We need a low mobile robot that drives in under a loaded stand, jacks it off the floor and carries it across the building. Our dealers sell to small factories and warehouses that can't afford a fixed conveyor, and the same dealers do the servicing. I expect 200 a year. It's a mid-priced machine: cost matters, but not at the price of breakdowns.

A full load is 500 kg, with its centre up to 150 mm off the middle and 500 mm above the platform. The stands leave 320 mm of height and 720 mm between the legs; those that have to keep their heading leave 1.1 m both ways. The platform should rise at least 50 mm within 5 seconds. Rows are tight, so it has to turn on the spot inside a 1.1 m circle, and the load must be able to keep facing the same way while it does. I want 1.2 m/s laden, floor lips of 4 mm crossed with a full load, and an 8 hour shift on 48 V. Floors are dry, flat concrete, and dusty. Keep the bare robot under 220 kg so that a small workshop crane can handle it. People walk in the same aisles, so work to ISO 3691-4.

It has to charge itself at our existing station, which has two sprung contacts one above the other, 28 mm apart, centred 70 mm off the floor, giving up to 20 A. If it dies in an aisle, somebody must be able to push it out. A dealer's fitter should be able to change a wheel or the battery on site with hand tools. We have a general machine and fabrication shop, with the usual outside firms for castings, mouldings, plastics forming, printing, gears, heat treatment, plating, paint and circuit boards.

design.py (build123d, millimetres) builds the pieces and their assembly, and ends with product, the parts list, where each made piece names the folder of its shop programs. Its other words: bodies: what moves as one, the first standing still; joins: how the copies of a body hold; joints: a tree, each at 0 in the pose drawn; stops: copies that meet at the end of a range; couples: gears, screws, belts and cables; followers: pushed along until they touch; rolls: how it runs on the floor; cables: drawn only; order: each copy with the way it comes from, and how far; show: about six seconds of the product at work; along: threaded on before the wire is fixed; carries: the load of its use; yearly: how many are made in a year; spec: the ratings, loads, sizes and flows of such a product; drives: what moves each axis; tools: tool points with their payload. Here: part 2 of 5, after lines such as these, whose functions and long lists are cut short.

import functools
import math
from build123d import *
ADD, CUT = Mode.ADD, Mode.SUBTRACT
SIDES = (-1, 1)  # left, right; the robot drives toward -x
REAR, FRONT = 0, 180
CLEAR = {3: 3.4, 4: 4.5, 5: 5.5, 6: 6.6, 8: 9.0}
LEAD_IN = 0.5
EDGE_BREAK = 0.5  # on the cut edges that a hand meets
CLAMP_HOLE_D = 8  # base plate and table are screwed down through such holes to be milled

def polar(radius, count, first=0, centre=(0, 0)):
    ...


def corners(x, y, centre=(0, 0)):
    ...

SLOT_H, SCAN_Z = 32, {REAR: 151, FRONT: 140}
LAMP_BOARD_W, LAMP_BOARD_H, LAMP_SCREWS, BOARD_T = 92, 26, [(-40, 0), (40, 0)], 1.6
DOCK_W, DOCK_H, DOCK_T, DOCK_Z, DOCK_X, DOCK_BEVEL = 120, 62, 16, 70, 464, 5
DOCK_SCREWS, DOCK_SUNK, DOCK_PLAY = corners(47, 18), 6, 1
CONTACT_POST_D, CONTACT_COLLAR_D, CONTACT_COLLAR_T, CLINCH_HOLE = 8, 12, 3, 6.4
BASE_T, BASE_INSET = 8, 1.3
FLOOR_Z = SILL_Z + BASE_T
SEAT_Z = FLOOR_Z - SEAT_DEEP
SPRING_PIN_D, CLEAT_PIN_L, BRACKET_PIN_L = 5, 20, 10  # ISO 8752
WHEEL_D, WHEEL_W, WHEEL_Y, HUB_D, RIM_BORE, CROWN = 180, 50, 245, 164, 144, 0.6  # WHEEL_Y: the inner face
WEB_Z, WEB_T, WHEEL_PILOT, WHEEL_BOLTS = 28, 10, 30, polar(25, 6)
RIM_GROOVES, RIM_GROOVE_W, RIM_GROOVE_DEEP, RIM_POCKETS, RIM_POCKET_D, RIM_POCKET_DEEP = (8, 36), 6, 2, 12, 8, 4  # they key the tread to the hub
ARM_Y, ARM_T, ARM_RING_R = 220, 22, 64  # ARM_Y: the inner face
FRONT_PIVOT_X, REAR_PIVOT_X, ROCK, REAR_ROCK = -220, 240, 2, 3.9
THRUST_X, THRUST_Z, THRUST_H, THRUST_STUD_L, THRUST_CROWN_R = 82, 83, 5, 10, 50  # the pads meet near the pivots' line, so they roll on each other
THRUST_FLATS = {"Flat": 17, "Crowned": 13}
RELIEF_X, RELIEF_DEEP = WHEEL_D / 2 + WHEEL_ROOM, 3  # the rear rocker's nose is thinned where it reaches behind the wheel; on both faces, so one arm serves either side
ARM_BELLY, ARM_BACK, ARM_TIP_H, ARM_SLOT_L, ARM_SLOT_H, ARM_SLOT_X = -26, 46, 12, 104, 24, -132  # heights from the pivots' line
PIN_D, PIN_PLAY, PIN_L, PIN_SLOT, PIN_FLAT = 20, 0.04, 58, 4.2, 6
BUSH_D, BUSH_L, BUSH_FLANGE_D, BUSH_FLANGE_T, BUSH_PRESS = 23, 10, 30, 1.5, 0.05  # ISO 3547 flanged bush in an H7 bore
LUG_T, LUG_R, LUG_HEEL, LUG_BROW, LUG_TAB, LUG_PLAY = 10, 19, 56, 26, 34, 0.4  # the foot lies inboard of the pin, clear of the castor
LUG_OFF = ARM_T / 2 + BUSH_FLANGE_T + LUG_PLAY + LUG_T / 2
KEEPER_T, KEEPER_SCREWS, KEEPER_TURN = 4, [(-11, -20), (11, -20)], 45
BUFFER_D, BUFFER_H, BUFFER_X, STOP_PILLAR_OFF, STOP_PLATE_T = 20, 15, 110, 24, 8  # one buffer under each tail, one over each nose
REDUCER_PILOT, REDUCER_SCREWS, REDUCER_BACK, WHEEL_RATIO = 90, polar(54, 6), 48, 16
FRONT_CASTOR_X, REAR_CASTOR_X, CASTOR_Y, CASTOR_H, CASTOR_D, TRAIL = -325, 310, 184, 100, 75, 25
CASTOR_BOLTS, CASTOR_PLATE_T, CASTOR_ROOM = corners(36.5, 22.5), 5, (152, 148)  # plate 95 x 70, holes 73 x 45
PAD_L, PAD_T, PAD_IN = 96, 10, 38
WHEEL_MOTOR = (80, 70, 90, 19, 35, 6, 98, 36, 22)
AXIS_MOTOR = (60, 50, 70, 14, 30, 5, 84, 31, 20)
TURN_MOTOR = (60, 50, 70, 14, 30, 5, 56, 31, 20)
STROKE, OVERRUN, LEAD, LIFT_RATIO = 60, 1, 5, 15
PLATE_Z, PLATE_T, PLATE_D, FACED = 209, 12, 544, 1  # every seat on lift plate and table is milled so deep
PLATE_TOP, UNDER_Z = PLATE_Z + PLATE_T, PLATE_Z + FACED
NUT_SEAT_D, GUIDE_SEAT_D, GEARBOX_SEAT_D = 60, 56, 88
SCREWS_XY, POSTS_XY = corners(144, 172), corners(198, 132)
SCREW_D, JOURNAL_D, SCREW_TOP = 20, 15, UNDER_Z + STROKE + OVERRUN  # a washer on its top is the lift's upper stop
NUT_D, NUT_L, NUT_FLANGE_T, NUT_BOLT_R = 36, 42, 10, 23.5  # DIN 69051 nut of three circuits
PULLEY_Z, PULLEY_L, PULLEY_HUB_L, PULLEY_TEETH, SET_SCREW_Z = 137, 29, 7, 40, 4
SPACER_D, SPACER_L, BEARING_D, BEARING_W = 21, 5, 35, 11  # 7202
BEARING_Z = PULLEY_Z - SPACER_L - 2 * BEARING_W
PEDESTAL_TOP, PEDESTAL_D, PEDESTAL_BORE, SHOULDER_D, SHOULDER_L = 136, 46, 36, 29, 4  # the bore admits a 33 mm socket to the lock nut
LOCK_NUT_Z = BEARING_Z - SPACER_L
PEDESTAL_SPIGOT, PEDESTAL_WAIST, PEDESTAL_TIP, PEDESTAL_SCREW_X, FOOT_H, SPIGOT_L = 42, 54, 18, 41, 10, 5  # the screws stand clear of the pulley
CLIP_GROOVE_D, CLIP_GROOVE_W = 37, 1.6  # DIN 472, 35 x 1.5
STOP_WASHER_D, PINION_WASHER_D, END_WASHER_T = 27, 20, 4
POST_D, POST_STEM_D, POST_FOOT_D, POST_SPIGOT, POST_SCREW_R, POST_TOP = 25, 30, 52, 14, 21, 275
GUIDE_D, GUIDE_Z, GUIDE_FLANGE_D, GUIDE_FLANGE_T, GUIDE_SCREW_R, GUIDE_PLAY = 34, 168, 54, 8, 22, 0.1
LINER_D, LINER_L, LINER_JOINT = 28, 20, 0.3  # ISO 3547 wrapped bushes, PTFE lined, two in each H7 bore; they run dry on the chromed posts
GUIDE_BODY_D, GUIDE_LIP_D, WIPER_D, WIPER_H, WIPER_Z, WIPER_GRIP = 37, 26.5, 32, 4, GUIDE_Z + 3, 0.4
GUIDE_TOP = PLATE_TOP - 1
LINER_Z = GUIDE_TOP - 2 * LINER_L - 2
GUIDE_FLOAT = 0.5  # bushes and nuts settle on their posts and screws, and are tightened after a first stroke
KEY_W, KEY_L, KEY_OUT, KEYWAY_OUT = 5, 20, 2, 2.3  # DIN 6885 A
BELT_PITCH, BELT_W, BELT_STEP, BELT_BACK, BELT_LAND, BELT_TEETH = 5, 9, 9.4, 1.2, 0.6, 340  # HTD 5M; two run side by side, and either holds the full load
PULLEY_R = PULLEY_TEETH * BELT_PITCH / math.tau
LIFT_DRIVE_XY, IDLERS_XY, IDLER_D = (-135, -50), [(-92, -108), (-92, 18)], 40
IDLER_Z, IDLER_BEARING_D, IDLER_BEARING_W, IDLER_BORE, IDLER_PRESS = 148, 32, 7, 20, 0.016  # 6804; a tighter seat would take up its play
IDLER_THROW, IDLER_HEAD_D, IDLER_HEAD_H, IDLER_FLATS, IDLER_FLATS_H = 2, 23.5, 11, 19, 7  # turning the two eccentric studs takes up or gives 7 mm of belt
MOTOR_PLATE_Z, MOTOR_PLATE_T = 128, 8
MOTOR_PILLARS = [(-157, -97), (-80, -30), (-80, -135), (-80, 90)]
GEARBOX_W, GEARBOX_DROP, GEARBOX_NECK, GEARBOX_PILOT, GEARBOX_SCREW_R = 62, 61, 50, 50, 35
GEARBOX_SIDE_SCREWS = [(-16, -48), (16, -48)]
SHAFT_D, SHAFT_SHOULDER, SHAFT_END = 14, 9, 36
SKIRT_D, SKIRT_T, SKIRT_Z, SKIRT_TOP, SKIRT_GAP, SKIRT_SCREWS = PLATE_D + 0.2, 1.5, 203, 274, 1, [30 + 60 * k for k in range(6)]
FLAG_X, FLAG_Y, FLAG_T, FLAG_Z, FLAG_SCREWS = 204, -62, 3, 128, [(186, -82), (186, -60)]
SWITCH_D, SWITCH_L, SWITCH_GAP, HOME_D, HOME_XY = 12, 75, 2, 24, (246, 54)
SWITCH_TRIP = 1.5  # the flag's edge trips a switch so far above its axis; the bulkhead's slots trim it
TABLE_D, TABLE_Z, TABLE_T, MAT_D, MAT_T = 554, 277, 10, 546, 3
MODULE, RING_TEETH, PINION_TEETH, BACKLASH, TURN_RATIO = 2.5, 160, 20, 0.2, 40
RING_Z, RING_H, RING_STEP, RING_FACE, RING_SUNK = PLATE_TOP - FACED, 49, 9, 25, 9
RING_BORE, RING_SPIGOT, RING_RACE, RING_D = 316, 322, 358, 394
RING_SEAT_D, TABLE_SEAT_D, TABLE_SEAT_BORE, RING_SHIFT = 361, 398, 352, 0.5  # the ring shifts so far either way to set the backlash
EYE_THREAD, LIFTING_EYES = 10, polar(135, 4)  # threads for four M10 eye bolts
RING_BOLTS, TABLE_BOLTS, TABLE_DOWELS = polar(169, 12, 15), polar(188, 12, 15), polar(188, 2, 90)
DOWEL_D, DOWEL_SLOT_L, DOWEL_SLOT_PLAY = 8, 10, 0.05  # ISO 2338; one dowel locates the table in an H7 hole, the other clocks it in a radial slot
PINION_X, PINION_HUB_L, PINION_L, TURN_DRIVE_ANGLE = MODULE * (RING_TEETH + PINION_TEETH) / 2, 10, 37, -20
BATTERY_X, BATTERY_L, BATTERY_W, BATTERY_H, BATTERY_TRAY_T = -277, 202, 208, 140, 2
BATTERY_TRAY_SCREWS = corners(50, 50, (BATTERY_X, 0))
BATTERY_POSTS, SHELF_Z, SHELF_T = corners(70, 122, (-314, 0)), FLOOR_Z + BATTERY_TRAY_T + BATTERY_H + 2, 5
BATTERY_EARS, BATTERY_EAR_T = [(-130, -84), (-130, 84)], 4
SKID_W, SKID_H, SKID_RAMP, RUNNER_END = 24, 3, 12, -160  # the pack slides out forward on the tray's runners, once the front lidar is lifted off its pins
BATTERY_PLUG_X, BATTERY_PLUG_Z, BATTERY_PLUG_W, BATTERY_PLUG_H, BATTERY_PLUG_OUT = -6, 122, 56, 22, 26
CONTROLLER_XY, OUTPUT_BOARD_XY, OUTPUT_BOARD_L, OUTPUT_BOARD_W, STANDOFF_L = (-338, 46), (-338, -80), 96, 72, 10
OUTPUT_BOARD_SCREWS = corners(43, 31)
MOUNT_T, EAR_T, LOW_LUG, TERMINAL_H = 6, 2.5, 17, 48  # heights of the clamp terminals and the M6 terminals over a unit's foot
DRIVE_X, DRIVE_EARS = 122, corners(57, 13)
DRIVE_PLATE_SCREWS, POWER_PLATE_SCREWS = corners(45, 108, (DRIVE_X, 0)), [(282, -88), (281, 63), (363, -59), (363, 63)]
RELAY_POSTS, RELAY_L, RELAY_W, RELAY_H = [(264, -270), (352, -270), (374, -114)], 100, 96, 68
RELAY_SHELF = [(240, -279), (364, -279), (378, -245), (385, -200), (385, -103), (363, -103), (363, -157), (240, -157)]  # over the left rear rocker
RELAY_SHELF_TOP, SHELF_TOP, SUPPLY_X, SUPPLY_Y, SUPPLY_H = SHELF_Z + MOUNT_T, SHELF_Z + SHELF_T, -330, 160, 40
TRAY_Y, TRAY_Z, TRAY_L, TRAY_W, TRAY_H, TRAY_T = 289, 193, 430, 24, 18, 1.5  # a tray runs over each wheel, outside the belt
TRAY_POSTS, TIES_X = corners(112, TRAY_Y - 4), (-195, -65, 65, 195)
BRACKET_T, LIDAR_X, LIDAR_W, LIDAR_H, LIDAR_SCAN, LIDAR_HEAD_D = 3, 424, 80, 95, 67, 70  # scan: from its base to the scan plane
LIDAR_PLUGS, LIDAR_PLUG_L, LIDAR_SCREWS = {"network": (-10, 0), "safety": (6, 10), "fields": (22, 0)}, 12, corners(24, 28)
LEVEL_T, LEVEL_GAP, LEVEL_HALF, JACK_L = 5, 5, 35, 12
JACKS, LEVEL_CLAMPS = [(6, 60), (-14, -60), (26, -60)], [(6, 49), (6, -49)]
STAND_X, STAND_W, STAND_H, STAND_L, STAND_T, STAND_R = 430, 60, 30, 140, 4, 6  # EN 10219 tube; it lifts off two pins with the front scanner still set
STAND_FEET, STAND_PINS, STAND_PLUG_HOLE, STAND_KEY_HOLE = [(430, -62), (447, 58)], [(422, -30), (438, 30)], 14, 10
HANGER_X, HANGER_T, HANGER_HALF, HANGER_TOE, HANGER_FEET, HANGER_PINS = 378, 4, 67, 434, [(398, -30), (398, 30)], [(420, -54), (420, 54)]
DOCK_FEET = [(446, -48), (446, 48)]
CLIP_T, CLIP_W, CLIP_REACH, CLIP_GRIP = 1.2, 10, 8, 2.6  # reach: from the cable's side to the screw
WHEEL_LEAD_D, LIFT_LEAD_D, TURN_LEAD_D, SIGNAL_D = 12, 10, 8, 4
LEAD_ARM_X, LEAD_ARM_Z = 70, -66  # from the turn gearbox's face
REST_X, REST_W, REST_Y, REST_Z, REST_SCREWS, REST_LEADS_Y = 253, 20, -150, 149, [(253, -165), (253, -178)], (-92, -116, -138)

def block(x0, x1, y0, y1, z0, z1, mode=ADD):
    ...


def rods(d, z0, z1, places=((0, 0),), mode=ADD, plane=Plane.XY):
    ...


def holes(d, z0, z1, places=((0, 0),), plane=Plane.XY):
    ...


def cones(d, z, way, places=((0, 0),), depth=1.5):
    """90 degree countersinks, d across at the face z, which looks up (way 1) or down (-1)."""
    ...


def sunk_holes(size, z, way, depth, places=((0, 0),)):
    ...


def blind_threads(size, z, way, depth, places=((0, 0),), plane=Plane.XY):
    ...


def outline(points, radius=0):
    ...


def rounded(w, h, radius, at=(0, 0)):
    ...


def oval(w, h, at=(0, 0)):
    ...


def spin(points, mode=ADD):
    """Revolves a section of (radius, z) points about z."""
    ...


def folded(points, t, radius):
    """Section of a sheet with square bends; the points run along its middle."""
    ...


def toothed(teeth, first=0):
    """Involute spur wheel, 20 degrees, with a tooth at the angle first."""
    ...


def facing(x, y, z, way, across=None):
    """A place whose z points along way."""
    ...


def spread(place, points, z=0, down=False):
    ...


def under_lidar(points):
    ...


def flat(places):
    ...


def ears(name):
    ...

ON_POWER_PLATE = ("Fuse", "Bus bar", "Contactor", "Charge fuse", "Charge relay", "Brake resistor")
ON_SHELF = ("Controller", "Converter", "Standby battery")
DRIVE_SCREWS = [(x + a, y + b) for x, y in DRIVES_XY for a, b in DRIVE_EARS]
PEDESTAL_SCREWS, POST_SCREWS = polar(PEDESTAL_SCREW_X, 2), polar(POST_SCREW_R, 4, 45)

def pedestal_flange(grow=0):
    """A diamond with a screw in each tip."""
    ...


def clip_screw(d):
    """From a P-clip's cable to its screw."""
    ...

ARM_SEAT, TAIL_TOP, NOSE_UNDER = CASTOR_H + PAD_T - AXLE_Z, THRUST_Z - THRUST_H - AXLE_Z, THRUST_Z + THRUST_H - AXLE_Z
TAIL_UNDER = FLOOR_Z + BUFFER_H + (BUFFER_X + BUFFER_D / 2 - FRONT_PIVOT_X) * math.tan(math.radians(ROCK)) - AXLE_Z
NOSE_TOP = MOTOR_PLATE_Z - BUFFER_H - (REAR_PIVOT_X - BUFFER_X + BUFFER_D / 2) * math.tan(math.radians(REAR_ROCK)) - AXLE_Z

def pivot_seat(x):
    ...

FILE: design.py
def make_rocker_arm():
    pivot, tip, heel, tail = FRONT_PIVOT_X, FRONT_CASTOR_X - PAD_L / 2 + 10, FRONT_CASTOR_X + PAD_L / 2 + 6, BUFFER_X + 16
    with BuildPart() as arm:
        with BuildSketch() as side:
            add(outline([(tip, ARM_SEAT), (heel, ARM_SEAT), (pivot - 22, ARM_BELLY), (0, ARM_BELLY), (0, TAIL_UNDER), (tail, TAIL_UNDER), (tail, TAIL_TOP), (0, TAIL_TOP),
                         (0, 30), (pivot + 20, 30), (heel + 6, ARM_BACK), (FRONT_CASTOR_X, ARM_BACK - 4), (tip, ARM_SEAT + ARM_TIP_H)]))
            Circle(ARM_RING_R)
            fillet([v for v in side.vertices() if tip + 1 < v.X < BUFFER_X and abs(v.Y) > 1], 6)
            fillet(side.vertices().group_by(Axis.X)[-1], 3)
            add(oval(ARM_SLOT_L, ARM_SLOT_H, (ARM_SLOT_X, 2)), mode=CUT)
        extrude(amount=ARM_T / 2, both=True)
        pivot_seat(pivot)
        holes(REDUCER_PILOT, -ARM_T, ARM_T)
        holes(CLEAR[6], -ARM_T, ARM_T, REDUCER_SCREWS)
        holes(8, -TAIL_TOP, -TAIL_UNDER, [(THRUST_X, 0)], Plane.XZ)
        for way in SIDES:
            cones(REDUCER_PILOT + 2 * LEAD_IN, way * ARM_T / 2, way)
    return arm.part


def rear_rocker_outline():
    pivot, nose, heel, tip = REAR_PIVOT_X, THRUST_X - 12, REAR_CASTOR_X - PAD_L / 2, REAR_CASTOR_X + PAD_L / 2 - 10
    with BuildSketch() as side:
        add(outline([(nose, NOSE_UNDER), (BUFFER_X - 8, NOSE_UNDER), (pivot - 22, ARM_BELLY), (heel - 4, ARM_BELLY), (heel - 4, ARM_SEAT), (tip, ARM_SEAT),
                     (tip, ARM_SEAT + ARM_TIP_H), (heel + 10, ARM_BACK + 4), (pivot - 6, ARM_BACK + 4), (BUFFER_X + 20, NOSE_TOP), (nose, NOSE_TOP)]))
        fillet([v for v in side.vertices() if nose + 1 < v.X < tip - 1], 4)
    return side.sketch


def make_rear_rocker_arm():
    with BuildPart() as arm:
        extrude(rear_rocker_outline(), ARM_T / 2, both=True)
        for z in (-ARM_T / 2, ARM_T / 2 - RELIEF_DEEP):
            block(0, RELIEF_X, NOSE_UNDER, NOSE_TOP, z, z + RELIEF_DEEP, CUT)
        pivot_seat(REAR_PIVOT_X)
        holes(8, -NOSE_TOP, -NOSE_UNDER, [(THRUST_X, 0)], Plane.XZ)
    return arm.part


def make_thrust_pad(face):
    with BuildPart() as pad:
        extrude(Rot(0, 0, 90) * hexagon(THRUST_FLATS[face], 0), THRUST_H)
        if face == "Crowned":
            with Locations((0, 0, THRUST_H - THRUST_CROWN_R)):
                Sphere(THRUST_CROWN_R, mode=Mode.INTERSECT)
        rods(8, -THRUST_STUD_L, 0)
    return pad.part


def make_castor_pad():
    out = ARM_Y + ARM_T + 8 - CASTOR_Y
    with BuildPart() as pad:
        extrude(rounded(PAD_L, PAD_IN + out, 6, (0, (out - PAD_IN) / 2)), PAD_T)
        holes(CLEAR[8], 0, PAD_T, CASTOR_BOLTS)
    return pad.part


PIN_FACE = 2 * LUG_OFF + LUG_T  # from the inner lug's inner face to the keeper


def make_pivot_pin():
    with BuildPart() as pin:
        rods(PIN_D - PIN_PLAY, 0, PIN_L)
        chamfer(pin.edges().filter_by(GeomType.CIRCLE), 1)
        block(-PIN_D, PIN_D, -PIN_D, -PIN_FLAT, PIN_FACE - 0.1, PIN_FACE - 0.1 + PIN_SLOT, CUT)
    return pin.part


def make_keeper_plate():
    with BuildPart() as keeper:
        extrude(rounded(40, 23, 2, (0, -PIN_FLAT - 0.1 - 11.5)), KEEPER_T)
        holes(CLEAR[5], 0, KEEPER_T, KEEPER_SCREWS)
    return keeper.part


def make_pivot_bush():
    with BuildPart() as bush:
        rods(BUSH_FLANGE_D, 0, BUSH_FLANGE_T)
        rods(BUSH_D + BUSH_PRESS, -BUSH_L, 0)
        holes(PIN_D, -BUSH_L, BUSH_FLANGE_T)
    return bush.part


def make_buffer():
    with BuildPart() as buffer:
        rods(BUFFER_D, 0, BUFFER_H)
        fillet(buffer.edges().sort_by(Axis.Z)[-1], 1)
        rods(6, 1 - BASE_T, 0)
    return buffer.part


STOP_PLATE_HOLES = [(0, k * STOP_PILLAR_OFF) for k in SIDES]


def make_stop_plate():
    with BuildPart() as plate:
        extrude(rounded(24, 2 * STOP_PILLAR_OFF + 24, 5), STOP_PLATE_T)
        holes(CLEAR[6], 0, STOP_PLATE_T, STOP_PLATE_HOLES)
        holes(6, 0, STOP_PLATE_T)
    return plate.part


RIM_PLANES = [Plane.YZ.rotated((0, 0, k * 360 / RIM_POCKETS)) for k in range(RIM_POCKETS)]


def wheel_hub_blank():
    r, bore, pilot, c = HUB_D / 2, RIM_BORE / 2, WHEEL_PILOT / 2, LEAD_IN
    return [(bore + 1, 0), (r, 0), (r, WHEEL_W), (bore + 1, WHEEL_W), (bore, WHEEL_W - 1), (bore, WEB_Z + WEB_T + 2), (bore - 2, WEB_Z + WEB_T), (pilot, WEB_Z + WEB_T),
            (pilot, WEB_Z + c), (pilot + c, WEB_Z), (bore - 2, WEB_Z), (bore, WEB_Z - 2), (bore, 1)]


def rim_keys(mode):
    """The hub's grooves and pockets, which the tread fills."""
    r = HUB_D / 2
    for z in RIM_GROOVES:
        spin([(r - RIM_GROOVE_DEEP, z), (r + 1, z), (r + 1, z + RIM_GROOVE_W), (r - RIM_GROOVE_DEEP, z + RIM_GROOVE_W)], mode)
    for plane in RIM_PLANES:
        rods(RIM_POCKET_D, r - RIM_POCKET_DEEP, r + 1, [(0, WHEEL_W / 2)], mode, plane)


def make_wheel_hub():
    with BuildPart() as hub:
        spin(wheel_hub_blank())
        rim_keys(CUT)
        holes(CLEAR[8], 0, WHEEL_W, WHEEL_BOLTS)
    return hub.part


def make_wheel_tread():
    edge = WHEEL_D / 2 - CROWN
    with BuildPart() as tread:
        with BuildSketch(Plane.XZ) as section:
            with BuildLine():
                Polyline((edge, 0), (HUB_D / 2, 0), (HUB_D / 2, WHEEL_W), (edge, WHEEL_W))
                ThreePointArc((edge, WHEEL_W), (WHEEL_D / 2, WHEEL_W / 2), (edge, 0))
            make_face()
            fillet(section.vertices().group_by(Axis.X)[-1], 3)
        revolve(axis=Axis.Z)
        rim_keys(ADD)
    return tread.part


def motor_bolts(motor):
    return polar(motor[2] / 2, 4, 45)


def motor_section(motor, shrink=0):
    with BuildSketch() as section:
        Rectangle(motor[0] - shrink, motor[0] - shrink)
        chamfer(section.vertices(), 3)
        with Locations(*polar(motor[2] / 2 + 3, 4, 45)):
            Circle(8.5, mode=CUT)
    return section.sketch


def motor_plugs(motor):
    """Where the power and the encoder lead leave, along the motor's x."""
    return [(motor[0] / 2 + 12, 0, 14 - motor[6]), (motor[0] / 2 + 12, 0, -sum(motor[6:]) + motor[8] / 2)]


def make_motor_stator(motor):
    size, pilot, _, shaft, _, _, stator, _, _ = motor
    with BuildPart() as case:
        extrude(rounded(size, size, 5), -8)
        rods(pilot - 0.04, 0, 3)
        extrude(motor_section(motor), -stator)
        block(size / 2 - 1, size / 2 + 12, -11, 11, 3 - stator, 25 - stator)
        holes(shaft + 0.1, -stator, 3)
        holes(0.55 * size + 1, 12 - stator, -16)
        holes(CLEAR[5], -8, 0, motor_bolts(motor))
    return case.part


def make_motor_brake(motor):
    with BuildPart() as brake:
        extrude(Pos(0, 0, -motor[6]) * motor_section(motor, 2), -motor[7])
        holes(motor[3] + 0.1, -motor[6] - motor[7], 0)
    return brake.part


def make_motor_encoder(motor):
    tail = -sum(motor[6:])
    with BuildPart() as encoder:
        rods(motor[0] - 6, tail, tail + motor[8])
        fillet(encoder.edges().sort_by(Axis.Z)[0], 3)
        block(motor[0] / 2 - 8, motor[0] / 2 + 12, -8, 8, tail + 3, tail + motor[8] - 3)
        holes(motor[3] + 0.1, tail + 6, 0)
    return encoder.part


def make_motor_rotor(motor):
    size, _, _, shaft, reach, key, stator, brake, _ = motor
    with BuildPart() as rotor:
        rods(shaft, -stator - brake - 10, reach)
        chamfer(rotor.edges().sort_by(Axis.Z)[-1], LEAD_IN)
        rods(0.55 * size, 13 - stator, -17)
        block(0, shaft / 2 + KEY_OUT, -key / 2, key / 2, 8, reach - 2)
    return rotor.part


INPUT_BEARING = (16, 24)


def input_seat(motor, plane):
    holes(motor[1], 0, 4, plane=plane)
    holes(motor[3] + 14.1, 0, motor[4] + 4.1, plane=plane)
    holes(motor[3] + 20.1, INPUT_BEARING[0] - 0.05, INPUT_BEARING[1] + 0.05, plane=plane)
    holes(5, 0, 12, motor_bolts(motor), plane)


def input_sleeve(motor, reach):
    """A gearbox's keyed clamping hub and sun shaft, in the motor's coordinates."""
    shaft, length, key = motor[3:6]
    with BuildPart() as sleeve:
        rods(shaft + 14, 6, length + 4)
        rods(shaft + 20, *INPUT_BEARING)
        rods(12, length, reach)
        holes(shaft, 0, length + 1)
        block(0, shaft / 2 + KEYWAY_OUT, -key / 2, key / 2, 0, length + 1, CUT)
    return sleeve.part


OUTPUT_Z = WHEEL_Y + WEB_Z - ARM_Y


def make_reducer_case():
    with BuildPart() as case:
        rods(2 * ARM_RING_R - 4, -10, 0)
        rods(REDUCER_PILOT - 0.04, 0, OUTPUT_Z - 4)
        chamfer(case.edges().sort_by(Axis.Z)[-1], 1)
        rods(78, 14 - REDUCER_BACK, -10)
        extrude(Pos(0, 0, -REDUCER_BACK) * rounded(WHEEL_MOTOR[0], WHEEL_MOTOR[0], 5), 14)
        input_seat(WHEEL_MOTOR, Plane.XY.offset(-REDUCER_BACK))
        holes(12.1, -10, 10)
        holes(70.1, 10, OUTPUT_Z)
        holes(6, -10, 0, REDUCER_SCREWS)
    return case.part


def make_reducer_input():
    return input_sleeve(WHEEL_MOTOR, REDUCER_BACK + 9.6)


def make_reducer_output():
    with BuildPart() as flange:
        rods(70, 10.1, OUTPUT_Z)
        rods(WHEEL_PILOT - 0.04, OUTPUT_Z, OUTPUT_Z + 5)
        chamfer(flange.edges().sort_by(Axis.Z)[-1], LEAD_IN)
        holes(8, OUTPUT_Z - 14, OUTPUT_Z, WHEEL_BOLTS)
    return flange.part


def make_castor_plate():
    with BuildPart() as plate:
        extrude(rounded(95, 70, 8), -CASTOR_PLATE_T)
        rods(62, -14, -CASTOR_PLATE_T)
        rods(20, -22, -14)
        holes(CLEAR[8], -CASTOR_PLATE_T, 0, CASTOR_BOLTS)
    return plate.part


def make_castor_fork():
    axle = CASTOR_D / 2 - CASTOR_H
    with BuildPart() as fork:
        rods(66, -23, -14.1)
        extrude(Plane.XZ * outline([(-24, -22), (30, -22), (TRAIL + 16, axle - 14), (TRAIL - 16, axle - 14)], 5), 8, both=True)
        holes(20.1, -22.1, -14)
        holes(12.1, -10, 10, [(TRAIL, axle)], Plane.XZ)
    return fork.part


def make_castor_wheels():
    with BuildPart() as wheels:
        for s in SIDES:
            rods(CASTOR_D, *sorted((s * 9, s * 32)))
        fillet(wheels.edges().filter_by(GeomType.CIRCLE), 3)
        for s in SIDES:
            holes(50, *sorted((s * 28, s * 32)))
        rods(12, -31, 31)
    return wheels.part


# ================================================================ Lift

def pedestal_blank():
    top, seat, c = PEDESTAL_TOP - SEAT_Z, BEARING_Z - SEAT_Z, LEAD_IN
    spigot, foot, r, bore, shoulder, b = PEDESTAL_SPIGOT / 2 - 0.02, PEDESTAL_SCREW_X + PEDESTAL_TIP / 2 + 1, PEDESTAL_D / 2, PEDESTAL_BORE / 2, SHOULDER_D / 2, BEARING_D / 2
    return [(bore, c - SPIGOT_L), (bore + c, -SPIGOT_L), (spigot - c, -SPIGOT_L), (spigot, c - SPIGOT_L), (spigot, 0), (foot, 0), (foot, FOOT_H), (r + 2, FOOT_H), (r, FOOT_H + 2),
            (r, top - c), (r - c, top), (b + c, top), (b, top - c), (b, seat), (shoulder, seat), (shoulder, seat - SHOULDER_L), (bore, seat - SHOULDER_L)]


def make_screw_pedestal():
    groove = BEARING_Z + 2 * BEARING_W - SEAT_Z
    with BuildPart() as pedestal:
        spin(pedestal_blank())
        extrude(pedestal_flange(), PEDESTAL_TOP, both=True, mode=Mode.INTERSECT)
        flange = pedestal.faces().filter_by(Plane.XY).filter_by_position(Axis.Z, -1, FOOT_H + 1)
        chamfer([edge for face in flange for edge in face.outer_wire().edges()], EDGE_BREAK)
        holes(CLIP_GROOVE_D, groove, groove + CLIP_GROOVE_W)
        holes(CLEAR[6], 0, FOOT_H, PEDESTAL_SCREWS)
    return pedestal.part


def ring(outer, inner, length, edge=0.3):
    with BuildPart() as part:
        rods(outer, 0, length)
        holes(inner, 0, length)
        chamfer(part.edges().filter_by(GeomType.CIRCLE), edge)
    return part.part


def make_bearing_spacer():
    """One lies under the pulley; another brings the lock nut down clear of the pedestal's shoulder."""
    return ring(SPACER_D, JOURNAL_D + 0.1, SPACER_L)


def make_circlip():
    with BuildPart() as clip:
        with BuildSketch():
            Circle(CLIP_GROOVE_D / 2)
            with Locations((0, -0.6)):
                Circle(CLIP_GROOVE_D / 2 - 2.8, mode=CUT)
            Rectangle(7, CLIP_GROOVE_D, align=(Align.CENTER, Align.MAX), mode=CUT)
        extrude(amount=1.5)
    return clip.part


def make_lock_nut():
    with BuildPart() as nut:
        rods(25, -6, 0)
        chamfer(nut.edges().sort_by(Axis.Z)[-1], 2)
        holes(JOURNAL_D, -6, 0)
        with PolarLocations(12.5, 4):
            Box(4, 4, 14, mode=CUT)
    return nut.part


KEY_Z = 1.5  # a key's lower end, above the hub's


def key_place(shaft, z):
    return Plane((shaft / 2 + KEY_OUT - KEY_W, 0, z + KEY_Z + KEY_L / 2), x_dir=(0, 1, 0), z_dir=(1, 0, 0))


def make_key():
    with BuildPart() as key:
        extrude(oval(KEY_W, KEY_L), KEY_W)
    return key.part


def make_ball_screw():
    top = SCREW_TOP - PULLEY_Z
    with BuildPart() as screw:
        rods(SCREW_D, PULLEY_L, top)
        rods(JOURNAL_D, LOCK_NUT_Z - PULLEY_Z - 9, PULLEY_L)
        chamfer(screw.edges().sort_by(Axis.Z)[0], 1)
        extrude(key_place(JOURNAL_D, 0) * oval(KEY_W, KEY_L), KEY_W, mode=CUT)
        holes(5, top - 12, top)
    return screw.part


NUT_BOLTS = polar(NUT_BOLT_R, 4, 45)  # the load presses on the flange, so four screws do


def make_ball_nut():
    with BuildPart() as nut:
        rods(58, -NUT_FLANGE_T, 0)
        block(-22, 22, -30, 30, -NUT_FLANGE_T, 0, Mode.INTERSECT)
        rods(NUT_D - 0.04, -NUT_L, 0)
        holes(SCREW_D + 0.1, -NUT_L, 0)
        holes(6, -NUT_FLANGE_T, 0, NUT_BOLTS)
    return nut.part


def end_washer(d):
    with BuildPart() as washer:
        rods(d, 0, END_WASHER_T)
        chamfer(washer.edges().sort_by(Axis.Z)[-1], LEAD_IN)
        sunk_holes(5, END_WASHER_T, 1, END_WASHER_T)
    return washer.part


def make_stop_washer():
    return end_washer(STOP_WASHER_D)


def make_pinion_washer():
    return end_washer(PINION_WASHER_D)


SET_SCREW_PLANES = [Plane.YZ, Plane.YZ.rotated((0, 0, 90))]  # on the key, and on the shaft


def make_pulley(bore):
    r = PULLEY_R - BELT_LAND
    grooves = [(rho * math.cos(math.tau * k / PULLEY_TEETH + u / r), rho * math.sin(math.tau * k / PULLEY_TEETH + u / r))
               for k in range(PULLEY_TEETH) for rho, u in ((r, -1.8), (r - 2.2, -1.1), (r - 2.2, 1.1), (r, 1.8))]
    with BuildPart() as pulley:
        rods(40, 0, PULLEY_HUB_L)
        extrude(Pos(0, 0, PULLEY_HUB_L) * outline(grooves), PULLEY_L - PULLEY_HUB_L)
        for z in (PULLEY_HUB_L, PULLEY_L - 1.5):
            rods(70, z, z + 1.5)
        holes(bore, 0, PULLEY_L)
        block(0, bore / 2 + KEYWAY_OUT, -KEY_W / 2, KEY_W / 2, 0, PULLEY_L, CUT)
        for plane in SET_SCREW_PLANES:
            holes(5, 0, 21, [(0, SET_SCREW_Z)], plane)
    return pulley.part


def belt_run():
    """The belt's pitch line, anticlockwise: for each wheel its centre, signed radius, heading on arrival, turn, and the straight that follows."""
    back = -(IDLER_D / 2 + BELT_BACK)
    wheels = [(SCREWS_XY[0], PULLEY_R), (SCREWS_XY[2], PULLEY_R), (SCREWS_XY[3], PULLEY_R), (SCREWS_XY[1], PULLEY_R), (IDLERS_XY[1], back), (LIFT_DRIVE_XY, PULLEY_R), (IDLERS_XY[0], back)]
    spans = []
    for (a, ra), (b, rb) in zip(wheels, wheels[1:] + wheels[:1]):
        gap = math.dist(a, b)
        spans.append((math.atan2(b[1] - a[1], b[0] - a[0]) - math.asin((rb - ra) / gap), math.sqrt(gap ** 2 - (rb - ra) ** 2)))
    return [(c, r, spans[k - 1][0], math.copysign((math.copysign(1, r) * (spans[k][0] - spans[k - 1][0])) % math.tau, r), spans[k][1]) for k, (c, r) in enumerate(wheels)]


BELT_RUN = belt_run()
BELT_L = sum(r * turn + straight for _, r, _, turn, straight in BELT_RUN)


def belt_point(s, out):
    """The point s along the pitch line and so far outside it."""
    s %= BELT_L
    for (x, y), r, heading, turn, straight in BELT_RUN:
        if s <= r * turn + straight + 1e-6:
            a, run = heading + min(s, r * turn) / r, max(s - r * turn, 0)
            return x + (r + out) * math.sin(a) + run * math.cos(a), y - (r + out) * math.cos(a) + run * math.sin(a)
        s -= r * turn + straight


def pulley_place(centre):
    """A pulley's place, turned so that its grooves take the belt's teeth."""
    s, pitch = 0, BELT_L / BELT_TEETH
    for c, r, heading, turn, straight in BELT_RUN:
        if c == centre:
            return Location((*centre, PULLEY_Z), (0, 0, (math.degrees(heading + (-s % pitch) / r) - 90) % (360 / PULLEY_TEETH)))
        s += r * turn + straight


def make_belt():
    tooth = ((-1.6, -BELT_LAND), (-0.9, -BELT_LAND - 2), (0.9, -BELT_LAND - 2), (1.6, -BELT_LAND))
    inside = [belt_point(k * BELT_L / BELT_TEETH + u, out) for k in range(BELT_TEETH) for u, out in tooth]
    s, back = 0, []
    for _, r, _, turn, straight in BELT_RUN:
        spots = [belt_point(s + v, BELT_BACK) for v in (0, r * turn / 2, r * turn, r * turn + straight)]
        back += [Edge.make_three_point_arc(*spots[:3]), Edge.make_line(*spots[2:])]
        s += r * turn + straight
    with BuildPart() as belt:
        extrude(Face(Wire(back), [Wire.make_polygon(inside)]), BELT_W, dir=(0, 0, 1))
    return belt.part


IDLER_SPACER_L = IDLER_Z - MOTOR_PLATE_Z - MOTOR_PLATE_T
IDLER_BOLTS = [(x, y - IDLER_THROW) for x, y in IDLERS_XY]


def make_idler_roller():
    r, bore, shoulder, top, c = IDLER_D / 2, (IDLER_BEARING_D - IDLER_PRESS) / 2, IDLER_BEARING_D / 2 - 1.5, 2 * IDLER_BEARING_W + 3, LEAD_IN
    with BuildPart() as roller:
        spin([(shoulder, -3), (r - c, -3), (r, c - 3), (r, top - c), (r - c, top), (bore + c, top), (bore, top - c), (bore, 0), (shoulder, 0)])
    return roller.part


def idler_stud_blank():
    head, r, tip, c = IDLER_HEAD_D / 2, IDLER_BORE / 2 - 0.005, 2 * IDLER_BEARING_W + IDLER_SPACER_L - 0.5, LEAD_IN
    return [(0, -IDLER_HEAD_H), (head - c, -IDLER_HEAD_H), (head, c - IDLER_HEAD_H), (head, 0), (r, 0), (r, tip - c), (r - c, tip), (0, tip)]


def make_idler_stud():
    """Its head clamps the inner rings and the spacer onto the motor plate; the bolt passes off centre."""
    with BuildPart() as stud:
        spin(idler_stud_blank())
        for s in SIDES:
            block(s * IDLER_FLATS / 2, s * IDLER_HEAD_D, -IDLER_HEAD_D, IDLER_HEAD_D, -IDLER_HEAD_H, IDLER_FLATS_H - IDLER_HEAD_H, CUT)
        holes(CLEAR[6], -IDLER_HEAD_H, IDLER_Z, [(0, IDLER_THROW)])
    return stud.part


def make_idler_spacer():
    return ring(IDLER_HEAD_D + 0.5, IDLER_BORE + 0.1, IDLER_SPACER_L)


GEARBOX_SCREWS = polar(GEARBOX_SCREW_R, 4, 45)
LIFT_DRIVE = Pos(*LIFT_DRIVE_XY, MOTOR_PLATE_Z)
TURN_DRIVE = Location((PINION_X, 0, UNDER_Z), (0, 0, TURN_DRIVE_ANGLE))
GEARBOX_MOTOR = facing(0, GEARBOX_NECK, -GEARBOX_DROP, (0, -1, 0))


def make_motor_plate():
    with BuildPart() as plate:
        extrude(outline([(-171, -109), (-150, -109), (-108, -146), (-66, -146), (-66, 101), (-100, 101), (-171, -10)], 8), MOTOR_PLATE_T)
        holes(GEARBOX_PILOT, 0, MOTOR_PLATE_T, [LIFT_DRIVE_XY])
        cones(GEARBOX_PILOT + 2 * LEAD_IN, 0, -1, [LIFT_DRIVE_XY])
        sunk_holes(5, MOTOR_PLATE_T, 1, MOTOR_PLATE_T, flat(spread(LIFT_DRIVE, GEARBOX_SCREWS)))
        sunk_holes(6, MOTOR_PLATE_T, 1, MOTOR_PLATE_T, MOTOR_PILLARS)
        holes(6, 0, MOTOR_PLATE_T, IDLER_BOLTS)
    return plate.part


def make_gearbox_case():
    half, motor = GEARBOX_W / 2, Plane(GEARBOX_MOTOR)
    with BuildPart() as case:
        extrude(rounded(GEARBOX_W, GEARBOX_W, 5), -14)
        rods(GEARBOX_PILOT - 0.04, 0, 3)
        rods(GEARBOX_W - 2, half - GEARBOX_DROP, -14)
        extrude(Pos(0, 0, -GEARBOX_DROP) * rounded(GEARBOX_W, GEARBOX_W, 5), half, both=True)
        extrude(motor * rounded(AXIS_MOTOR[0], AXIS_MOTOR[0], 5), GEARBOX_NECK - half + 4)
        holes(17.1, -GEARBOX_DROP - 10, 3)
        input_seat(AXIS_MOTOR, motor)
        holes(12.1, 0, GEARBOX_NECK, plane=motor)
        holes(5, -12, 0, GEARBOX_SCREWS)
        holes(5, half - 10, half, GEARBOX_SIDE_SCREWS, Plane.YZ)
    return case.part


def make_gearbox_input():
    return input_sleeve(AXIS_MOTOR, GEARBOX_NECK - 9)


def make_gearbox_output():
    with BuildPart() as shaft:
        rods(17, -GEARBOX_DROP - 9.9, SHAFT_SHOULDER)
        rods(SHAFT_D, SHAFT_SHOULDER, SHAFT_END)
        chamfer(shaft.edges().sort_by(Axis.Z)[-1], LEAD_IN)
        extrude(key_place(SHAFT_D, SHAFT_SHOULDER) * oval(KEY_W, KEY_L), KEY_W, mode=CUT)
        holes(5, SHAFT_END - 12, SHAFT_END)
    return shaft.part


POST_STEP = GUIDE_Z - OVERRUN - SEAT_Z  # the shoulder is the lift's lower stop


def make_guide_post():
    spigot, foot, stem, r, top, c = POST_SPIGOT / 2 - 0.02, POST_FOOT_D / 2, POST_STEM_D / 2, (POST_D - GUIDE_PLAY) / 2, POST_TOP - SEAT_Z, LEAD_IN
    with BuildPart() as post:
        spin([(0, -SPIGOT_L), (spigot - c, -SPIGOT_L), (spigot, c - SPIGOT_L), (spigot, 0), (foot, 0), (foot, FOOT_H - c), (foot - c, FOOT_H), (stem + 1, FOOT_H), (stem, FOOT_H + 1),
              (stem, POST_STEP), (r, POST_STEP), (r, top - 2), (r - 1, top), (0, top)])
        holes(CLEAR[5], 0, FOOT_H, POST_SCREWS)
    return post.part

GUIDE_SCREWS = polar(GUIDE_SCREW_R, 3)


def guide_bush_blank():
    r, body, bore, lip, flange, c = GUIDE_D / 2, GUIDE_BODY_D / 2, LINER_D / 2, GUIDE_LIP_D / 2, GUIDE_FLANGE_D / 2, LEAD_IN
    low, seat, top = GUIDE_Z - UNDER_Z, LINER_Z - UNDER_Z, GUIDE_TOP - UNDER_Z
    return [(lip + c, low), (body - c, low), (body, low + c), (body, -GUIDE_FLANGE_T), (flange, -GUIDE_FLANGE_T), (flange, 0), (r, 0), (r, top - c), (r - c, top),
            (bore + c, top), (bore, top - 2 * c), (bore, seat), (lip, seat), (lip, low + c)]


def make_guide_bush():
    """The housing of two liners; a wiper in its foot keeps the bay's grit out of them."""
    with BuildPart() as bush:
        spin(guide_bush_blank())
        holes(WIPER_D, WIPER_Z - UNDER_Z, WIPER_Z + WIPER_H - UNDER_Z)
        holes(5, -GUIDE_FLANGE_T, 0, GUIDE_SCREWS)
    return bush.part


def make_guide_liner():
    with BuildPart() as liner:
        add(ring(LINER_D + BUSH_PRESS, POST_D, LINER_L))
        block(0, LINER_D, -LINER_JOINT / 2, LINER_JOINT / 2, 0, LINER_L, CUT)
    return liner.part


def make_guide_wiper():
    lip, heel, r = (POST_D - GUIDE_PLAY - WIPER_GRIP) / 2, WIPER_D / 2 - 1.5, WIPER_D / 2
    with BuildPart() as wiper:
        spin([(lip, 0), (lip + 1, 0), (heel, WIPER_H / 2), (heel, 0), (r, 0), (r, WIPER_H), (lip + 1.5, WIPER_H)])
    return wiper.part


def radial(centres, z):
    """Places whose x points away from the lift's axis."""
    return [Location((x, y, z), (0, 0, math.degrees(math.atan2(y, x)))) for x, y in centres]


NUTS, GUIDES = radial(SCREWS_XY, UNDER_Z), radial(POSTS_XY, UNDER_Z)
PLATE_DRILLED = {6: flat(p for nut in NUTS for p in spread(nut, NUT_BOLTS)), 5: flat(spread(TURN_DRIVE, GEARBOX_SCREWS) + [p for guide in GUIDES for p in spread(guide, GUIDE_SCREWS)])}
PLATE_TAPPED = {8: RING_BOLTS, 5: FLAG_SCREWS}
PLATE_BORES = [(GUIDE_D + GUIDE_FLOAT, POSTS_XY), (GEARBOX_PILOT, [(PINION_X, 0)])]
PLATE_SEATS = [(NUT_SEAT_D, SCREWS_XY), (GUIDE_SEAT_D, POSTS_XY), (GEARBOX_SEAT_D, [(PINION_X, 0)])]
PLATE_CLAMP_HOLES = polar(240, 2, 90) + corners(232, 85)
PLATE_CUT = [(SWITCH_D + 0.4, [HOME_XY]), (STOP_WASHER_D + 3, SCREWS_XY), (10, PLATE_CLAMP_HOLES)]
SKIRT_THREAD = 11


def ring_pilot():
    return oval(RING_SPIGOT + 2 * RING_SHIFT, RING_SPIGOT)


def make_lift_plate():
    with BuildPart() as plate:
        rods(PLATE_D, 0, PLATE_T)
        holes(RING_SEAT_D, PLATE_T - FACED, PLATE_T)
        extrude(ring_pilot(), PLATE_T, mode=CUT)
        chamfer(plate.faces().filter_by(Plane.XY).sort_by(Axis.Z)[1].inner_wires()[0].edges(), LEAD_IN)
        for d, places in PLATE_CUT:
            holes(d, 0, PLATE_T, places)
        for d, places in PLATE_SEATS:
            holes(d, 0, FACED, places)
        for d, places in PLATE_BORES:
            holes(d, 0, PLATE_T, places)
            cones(d + 2 * LEAD_IN, FACED, -1, places)
        for size, places in PLATE_DRILLED.items():
            holes(CLEAR[size], 0, PLATE_T, places)
        for size, places in PLATE_TAPPED.items():
            holes(size, 0, PLATE_T, places)
        for turn in SKIRT_SCREWS:
            blind_threads(4, PLATE_D / 2, 1, SKIRT_THREAD, [(0, PLATE_T / 2)], Plane.YZ.rotated((0, 0, turn)))
    return plate.part


def make_skirt():
    with BuildPart() as skirt:
        rods(SKIRT_D + 2 * SKIRT_T, SKIRT_Z, SKIRT_TOP)
        holes(SKIRT_D, SKIRT_Z, SKIRT_TOP)
        block(0, PLATE_D, -SKIRT_GAP / 2, SKIRT_GAP / 2, SKIRT_Z, SKIRT_TOP, CUT)
        for turn in SKIRT_SCREWS:
            holes(CLEAR[4], 0, PLATE_D, [(0, PLATE_Z + PLATE_T / 2)], Plane.YZ.rotated((0, 0, turn)))
    return skirt.part


def make_limit_flag():
    """Its lower edge marks both ends of the stroke: it reaches the lower switch at the bottom, and leaves the upper one at the top."""
    x, z, y = FLAG_X - FLAG_T / 2, PLATE_Z - FLAG_T / 2, FLAG_Y
    with BuildPart() as flag:
        extrude(Plane.XZ.offset(-y - 12) * folded([(FLAG_SCREWS[0][0] - 9, z), (x, z), (x, FLAG_Z + SWITCH_TRIP)], FLAG_T, FLAG_T), 42, dir=(0, -1, 0))
        holes(CLEAR[5], PLATE_Z - FLAG_T, PLATE_Z, FLAG_SCREWS)
    return flag.part


# ================================================================ Turntable

def make_inner_ring():
    race, middle = RING_RACE / 2, (RING_H + RING_STEP) / 2
    with BuildPart() as inner:
        spin([(RING_BORE / 2, -3), (RING_SPIGOT / 2 - 0.55, -3), (RING_SPIGOT / 2 - 0.05, -2.5), (RING_SPIGOT / 2 - 0.05, 0), (race, 0), (race, middle - 5), (race + 4, middle),
              (race, middle + 5), (race, RING_H), (RING_BORE / 2, RING_H)])
        holes(CLEAR[8], 0, RING_H, RING_BOLTS)
        holes(14, RING_H - RING_SUNK, RING_H, RING_BOLTS)
    return inner.part


def make_toothed_ring():
    race, middle, top = RING_RACE / 2 + 0.1, (RING_H + RING_STEP) / 2, RING_STEP + RING_H
    with BuildPart() as outer:
        extrude(Pos(0, 0, RING_STEP) * toothed(RING_TEETH, 180 / RING_TEETH), RING_FACE, dir=(0, 0, 1))
        rods(RING_D - 1, RING_STEP, top)
        spin([(0, 0), (race, 0), (race, middle - 5), (race + 4, middle), (race, middle + 5), (race, top), (0, top)], CUT)
        holes(8, top - 18, top, TABLE_BOLTS)
        holes(DOWEL_D, top - 12, top, TABLE_DOWELS)
    return outer.part


PINION_SEAT = SHAFT_END - SHAFT_SHOULDER + 1


def pinion_blank(bore=SHAFT_D):
    tip = MODULE * (PINION_TEETH + 2) / 2
    return [(bore / 2 + LEAD_IN, 0), (14.5, 0), (15, LEAD_IN), (15, PINION_HUB_L), (tip, PINION_HUB_L), (tip, PINION_L), (11, PINION_L), (11, PINION_SEAT), (bore / 2, PINION_SEAT), (bore / 2, LEAD_IN)]


def make_pinion():
    with BuildPart() as pinion:
        spin(pinion_blank())
        extrude(toothed(PINION_TEETH), PINION_L, dir=(0, 0, 1), mode=Mode.INTERSECT)
        block(0, SHAFT_D / 2 + KEYWAY_OUT, -KEY_W / 2, KEY_W / 2, 0, PINION_L, CUT)
    return pinion.part


TABLE_CLAMP_HOLES = polar(120, 4, 45)


def table_outline():
    """The disc, with the hole that the home switch finds."""
    with BuildSketch() as shape:
        Circle(TABLE_D / 2)
        with Locations(HOME_XY):
            Circle(HOME_D / 2, mode=CUT)
    return shape.sketch


def dowel_slot():
    """It points at the other dowel, and so takes up the scatter of their distance on the ring."""
    return oval(DOWEL_D + DOWEL_SLOT_PLAY, DOWEL_SLOT_L, TABLE_DOWELS[1])


def make_table():
    with BuildPart() as table:
        extrude(table_outline(), TABLE_T)
        chamfer(table.edges().filter_by(GeomType.CIRCLE), EDGE_BREAK)
        spin([(TABLE_SEAT_BORE / 2, 0), (TABLE_SEAT_D / 2, 0), (TABLE_SEAT_D / 2, FACED), (TABLE_SEAT_BORE / 2, FACED)], CUT)
        holes(DOWEL_D, 0, TABLE_T, TABLE_DOWELS[:1])
        extrude(dowel_slot(), TABLE_T, mode=CUT)
        seat = table.faces().filter_by(Plane.XY).group_by(Axis.Z)[1][0]
        chamfer([edge for mouth in seat.inner_wires().sort_by(SortBy.LENGTH)[:2] for edge in mouth.edges()], LEAD_IN)
        sunk_holes(8, TABLE_T, 1, TABLE_T, TABLE_BOLTS)
        holes(EYE_THREAD, 0, TABLE_T, LIFTING_EYES)
        cones(EYE_THREAD + 2 * LEAD_IN, TABLE_T, 1, LIFTING_EYES)
        holes(CLAMP_HOLE_D, 0, TABLE_T, TABLE_CLAMP_HOLES)
    return table.part


def make_table_mat():
    with BuildPart() as mat:
        rods(MAT_D, 0, MAT_T)
        holes(20, 0, MAT_T, TABLE_BOLTS)
        holes(28, 0, MAT_T, LIFTING_EYES)
    return mat.part


# ================================================================ Electrics

def make_battery_tray():
    t, x, y = BATTERY_TRAY_T, BATTERY_L / 2 + 0.5 + BATTERY_TRAY_T / 2, BATTERY_W / 2 + 0.5 + BATTERY_TRAY_T / 2
    with BuildPart() as tray:
        extrude(Plane.XZ * folded([(0, t / 2), (x, t / 2), (x, 22)], t, t), 60, both=True)
        extrude(Plane.YZ.offset(RUNNER_END) * folded([(-y, 22), (-y, t / 2), (y, t / 2), (y, 22)], t, t), 64 - RUNNER_END, dir=(1, 0, 0))
        extrude(rounded(90, STAND_L + 2, 4, (RUNNER_END, 0)), t, mode=CUT)  # room for the lidar's stand
        holes(CLEAR[6], 0, t, BATTERY_EARS)
        holes(CLEAR[4], 0, t, [(a - BATTERY_X, b) for a, b in BATTERY_TRAY_SCREWS])
    return tray.part


BATTERY_SOCKET = Plane((BATTERY_PLUG_X, BATTERY_W / 2, BATTERY_PLUG_Z), x_dir=(-1, 0, 0), z_dir=(0, 1, 0))


def plug_nose(play=0):
    """One corner is cut off, so that the plug goes in one way only."""
    with BuildSketch() as nose:
        Rectangle(BATTERY_PLUG_W - 6 + play, BATTERY_PLUG_H - 6 + play)
        chamfer(nose.vertices().group_by(Axis.X)[0].sort_by(Axis.Y)[0], 5)
    return nose.sketch


def make_battery():
    front, back = -BATTERY_L / 2, BATTERY_L / 2
    with BuildPart() as pack:
        extrude(Pos(0, 0, SKID_H) * rounded(BATTERY_L, BATTERY_W, 8), BATTERY_H - SKID_H)
        fillet(pack.edges().group_by(Axis.Z)[-1], 3)
        for x, y in BATTERY_EARS:
            extrude(Plane.XZ.offset(-y) * outline([(front, 0), (back - SKID_RAMP, 0), (back, SKID_H), (front, SKID_H)]), SKID_W / 2, both=True)
            block(x - 9, front, y - SKID_W / 2, y + SKID_W / 2, 0, BATTERY_EAR_T)
            block(front - BATTERY_EAR_T, front + 2, y - SKID_W / 2, y + SKID_W / 2, 0, 40)
        holes(CLEAR[6], 0, BATTERY_EAR_T, BATTERY_EARS)
        extrude(Plane.YZ.offset(front) * oval(100, 26, (0, 105)), 20, mode=CUT)  # grip
        extrude(BATTERY_SOCKET * plug_nose(0.1), -14, mode=CUT)
    return pack.part


def make_battery_plug():
    with BuildPart() as plug:
        extrude(rounded(BATTERY_PLUG_W, BATTERY_PLUG_H, 3), BATTERY_PLUG_OUT)
        extrude(plug_nose(), -13)
    return plug.part


OUTPUT_BOARD_STANDOFFS = [(OUTPUT_BOARD_XY[0] + x, OUTPUT_BOARD_XY[1] + y) for x, y in OUTPUT_BOARD_SCREWS]
SHELF_THREADS = [p for name in ON_SHELF for p in ears(name)]


def make_controller_shelf():
    (x0, y0), (x1, y1) = BATTERY_POSTS[0], BATTERY_POSTS[-1]
    with BuildPart() as shelf:
        extrude(rounded(x1 - x0 + 24, y1 - y0 + 24, 10, ((x0 + x1) / 2, 0)), SHELF_T)
        extrude(rounded(100, 2 * SUPPLY_Y + 40, 8, (SUPPLY_X, 0)), SHELF_T)
        holes(CLEAR[6], 0, SHELF_T, BATTERY_POSTS)
        holes(4, 0, SHELF_T, SHELF_THREADS)
        holes(4.2, 0, SHELF_T, OUTPUT_BOARD_STANDOFFS)
    return shelf.part


RELAY_SHELF_THREADS = ears("Safety relay") + REST_SCREWS


def make_relay_shelf():
    with BuildPart() as shelf:
        extrude(outline(RELAY_SHELF, 5), MOUNT_T)
        holes(CLEAR[6], 0, MOUNT_T, RELAY_POSTS)
        holes(4, 0, MOUNT_T, RELAY_SHELF_THREADS)
    return shelf.part


def make_output_board():
    with BuildPart() as board:
        extrude(rounded(OUTPUT_BOARD_L, OUTPUT_BOARD_W, 3), BOARD_T)
        holes(3.2, 0, BOARD_T, OUTPUT_BOARD_SCREWS)
    return board.part


POWER_PLATE_THREADS = [p for name in ON_POWER_PLATE for p in ears(name)]


def make_drive_plate():
    with BuildPart() as plate:
        with BuildSketch() as shape:
            add(rounded(128, 204, 4, (DRIVE_X, 0)))
            add(rounded(106, 232, 6, (DRIVE_X, 0)))
        extrude(shape.sketch, MOUNT_T)
        holes(CLEAR[5], 0, MOUNT_T, DRIVE_PLATE_SCREWS)
        holes(4, 0, MOUNT_T, DRIVE_SCREWS)
    return plate.part


def make_power_plate():
    with BuildPart() as plate:
        extrude(rounded(131, 200, 6, (306.5, 0)), MOUNT_T)
        holes(CLEAR[5], 0, MOUNT_T, POWER_PLATE_SCREWS)
        holes(4, 0, MOUNT_T, POWER_PLATE_THREADS)
    return plate.part


TRAY_HOLES = [(x, y - TRAY_Y) for x, y in TRAY_POSTS if y > 0]


def make_cable_tray():
    y = (TRAY_W - TRAY_T) / 2
    with BuildPart() as tray:
        extrude(Plane.YZ * folded([(-y, TRAY_H), (-y, TRAY_T / 2), (y, TRAY_T / 2), (y, TRAY_H)], TRAY_T, TRAY_T), TRAY_L / 2, both=True)
        holes(CLEAR[6], 0, TRAY_T, TRAY_HOLES)
    return tray.part


def make_cable_tie():
    with BuildPart() as tie:
        extrude(Plane.YZ * rounded(TRAY_W + 2.6, TRAY_H + 2.6, 1.4, (0, TRAY_H / 2)), 2.4, both=True)
        block(-4, 4, -4, 4, TRAY_H, TRAY_H + 5.6)
        block(-4, 4, -TRAY_W / 2, TRAY_W / 2, 0, TRAY_H, CUT)
    return tie.part


def make_clip(d):
    """Nylon P-clip, drawn closed; its cable runs along y."""
    r, bend, end = (d + CLIP_T) / 2, 1 + CLIP_T / 2, clip_screw(d) + 5  # to the middle of the band
    loop, leg = r + CLIP_T / 2, CLIP_GRIP - CLIP_T / 2
    fall = math.degrees(math.asin((loop - leg - bend) / (r + bend)))
    knee = (r + bend) * math.cos(math.radians(fall))
    with BuildPart() as clip:
        with BuildLine(Plane.XZ) as band:
            Line((end, CLIP_T / 2), (0, CLIP_T / 2))
            CenterArc((0, loop), r, -90, -270 - fall)
            CenterArc((knee, leg + bend), bend, 180 - fall, 90 + fall)
            Line((knee, leg), (end, leg))
        with BuildSketch(Plane((end, 0, CLIP_T / 2), x_dir=(0, 1, 0), z_dir=(-1, 0, 0))):
            Rectangle(CLIP_W, CLIP_T)
        sweep(path=band.line)
        holes(4.4, 0, CLIP_GRIP, [(clip_screw(d), 0)])
        fillet(clip.edges().filter_by(Axis.Z).group_by(Axis.X)[-1], 0.4 * CLIP_W)
    return clip.part


# The turntable's leads, from the inside of their loop: home switch, motor, encoder
TURN_LEADS_D = (SIGNAL_D, TURN_LEAD_D, SIGNAL_D)
ARM_LEADS_Y = [(TURN_DRIVE.inverse() * Pos(*HOME_XY)).position.Y] + [GEARBOX_NECK - z for _, _, z in motor_plugs(TURN_MOTOR)]
ARM_CLIP_SCREWS, REST_CLIP_SCREWS = ([(x, y + clip_screw(d)) for y, d in zip(leads, TURN_LEADS_D)] for x, leads in ((LEAD_ARM_X, ARM_LEADS_Y), (REST_X, REST_LEADS_Y)))


def make_lead_arm():
    """Screwed to the turn gearbox's side, it reaches along the motor under the plugs."""
    t, side, x, end = BRACKET_T, GEARBOX_W / 2 + BRACKET_T / 2, LEAD_ARM_X, ARM_CLIP_SCREWS[-1][1] + 9
    with BuildPart() as arm:
        extrude(Plane.XZ * folded([(side, GEARBOX_SIDE_SCREWS[0][1] + 10), (side, LEAD_ARM_Z - t / 2), (x - 12, LEAD_ARM_Z - t / 2)], t, t), 25, both=True)
        extrude(Pos(0, 0, LEAD_ARM_Z) * outline([(x - 22, -25), (x - 12, -25), (x + 12, 30), (x + 12, end), (x - 12, end), (x - 22, 25)]), -t)
        holes(CLEAR[5], side - t, side + t, GEARBOX_SIDE_SCREWS, Plane.YZ)
        holes(4, LEAD_ARM_Z - t, LEAD_ARM_Z, ARM_CLIP_SCREWS)
    return arm.part


def make_lead_rest():
    """It hangs from the relay's shelf."""
    t, foot, top = BRACKET_T, RELAY_SHELF_TOP + BRACKET_T / 2, REST_Z - BRACKET_T / 2
    with BuildPart() as rest:
        extrude(Plane.YZ.offset(REST_X) * folded([(REST_SCREWS[-1][1] - 8, foot), (REST_Y, foot), (REST_Y, top), (REST_CLIP_SCREWS[0][1] + 7, top)], t, t), REST_W / 2, both=True)
        holes(CLEAR[4], RELAY_SHELF_TOP, RELAY_SHELF_TOP + t, REST_SCREWS)
        holes(4, REST_Z - t, REST_Z, REST_CLIP_SCREWS)
    return rest.part


HANGER_TOP = SCAN_Z[REAR] + LIDAR_SCAN - LEVEL_GAP


def make_lidar_bracket(tapped=True):
    """The rear scanner hangs between the tines of its fork; the charging leads pass through the window."""
    t, low, high, gap = HANGER_T, FLOOR_Z + HANGER_T / 2, HANGER_TOP - HANGER_T / 2, LIDAR_W + 4
    with BuildPart() as bracket:
        extrude(Plane.XZ * folded([(LIDAR_X + LEVEL_HALF, high), (HANGER_X, high), (HANGER_X, low), (HANGER_TOE, low)], t, 1.25 * t), HANGER_HALF, both=True)
        extrude(Plane.YZ.offset(HANGER_X - t) * rounded(gap, 40, 5, (0, HANGER_TOP)), 2 * LIDAR_W, mode=CUT)
        extrude(Plane.YZ.offset(HANGER_X) * rounded(gap, 50, 5, (0, 78)), t, both=True, mode=CUT)
        if tapped:
            holes(5, HANGER_TOP - t, HANGER_TOP, under_lidar(LEVEL_CLAMPS))
        holes(CLEAR[5], FLOOR_Z, FLOOR_Z + t, HANGER_FEET)
        holes(SPRING_PIN_D + 0.2, FLOOR_Z, FLOOR_Z + t, HANGER_PINS)
    return bracket.part


STAND_TOP_HOLES = [(STAND_PLUG_HOLE, under_lidar(LIDAR_PLUGS.values())), (STAND_KEY_HOLE, STAND_FEET)]
STAND_FOOT_HOLES = [(CLEAR[5], STAND_FEET), (SPRING_PIN_D + 0.2, STAND_PINS)]


def make_lidar_stand():
    """The front scanner's leads run out through its open ends."""
    t = STAND_T
    with BuildPart() as stand:
        extrude(Plane.XZ * rounded(STAND_W, STAND_H, STAND_R, (STAND_X, STAND_H / 2)), STAND_L / 2, both=True)
        extrude(Plane.XZ * rounded(STAND_W - 2 * t, STAND_H - 2 * t, STAND_R - t, (STAND_X, STAND_H / 2)), STAND_L, both=True, mode=CUT)
        holes(5, STAND_H - t, STAND_H, under_lidar(LEVEL_CLAMPS))
        for d, places in STAND_TOP_HOLES:
            holes(d, STAND_H - t, STAND_H, places)
        for d, places in STAND_FOOT_HOLES:
            holes(d, 0, t, places)
    return stand.part


def make_levelling_plate():
    """One ear is forked, to leave the stand's screw free."""
    (x, y), half = JACKS[0], LEVEL_HALF
    with BuildPart() as plate:
        with BuildSketch():
            add(rounded(2 * half, LIDAR_W, 4))
            add(rounded(20, 2 * y + 16, 4, (x, 0)))
            add(rounded(2 * (half - x), y + 8, 4, (x, -y / 2 - 4)))
            add(rounded(14, 24, 3, (x, -y - 8)), mode=CUT)
            add(rounded(46, 26, 6, (x, 5)), mode=CUT)
        extrude(amount=LEVEL_T)
        sunk_holes(5, 0, -1, LEVEL_T, LIDAR_SCREWS)
        holes(5, 0, LEVEL_T, JACKS)
        holes(CLEAR[5], 0, LEVEL_T, LEVEL_CLAMPS)
    return plate.part


def make_dock_bracket():
    x, z = DOCK_X - BRACKET_T / 2, FLOOR_Z + BRACKET_T / 2
    with BuildPart() as bracket:
        extrude(Plane.XZ * folded([(x, DOCK_Z + 26), (x, z), (DOCK_FEET[0][0] - 9, z)], BRACKET_T, BRACKET_T), DOCK_W / 2 - 2, both=True)
        extrude(Plane.YZ.offset(x) * rounded(74, 60, 5, (0, DOCK_Z + 8)), BRACKET_T, both=True, mode=CUT)
        holes(CLINCH_HOLE, x - BRACKET_T, x + BRACKET_T, [(y, DOCK_Z + v) for y, v in DOCK_SCREWS], Plane.YZ)
        holes(CLEAR[5], FLOOR_Z, FLOOR_Z + BRACKET_T, DOCK_FEET)
    return bracket.part


RING_TERMINAL_HOLE = 4.3  # hole in the ring
RING_TERMINAL_B = 9.5  # ring's outer diameter
RING_TERMINAL_T = 1  # ring thickness
RING_TERMINAL_F = 8.3  # from the stud's axis to the sleeve
RING_TERMINAL_H = 13.5  # sleeve length
RING_TERMINAL_BARREL = 5.6  # barrel's outer diameter; its bore is BARREL - 2 T
RING_TERMINAL_BARRELL = 6.2  # barrel length
RING_TERMINAL_SLEEVE = 6.7  # sleeve diameter before crimping
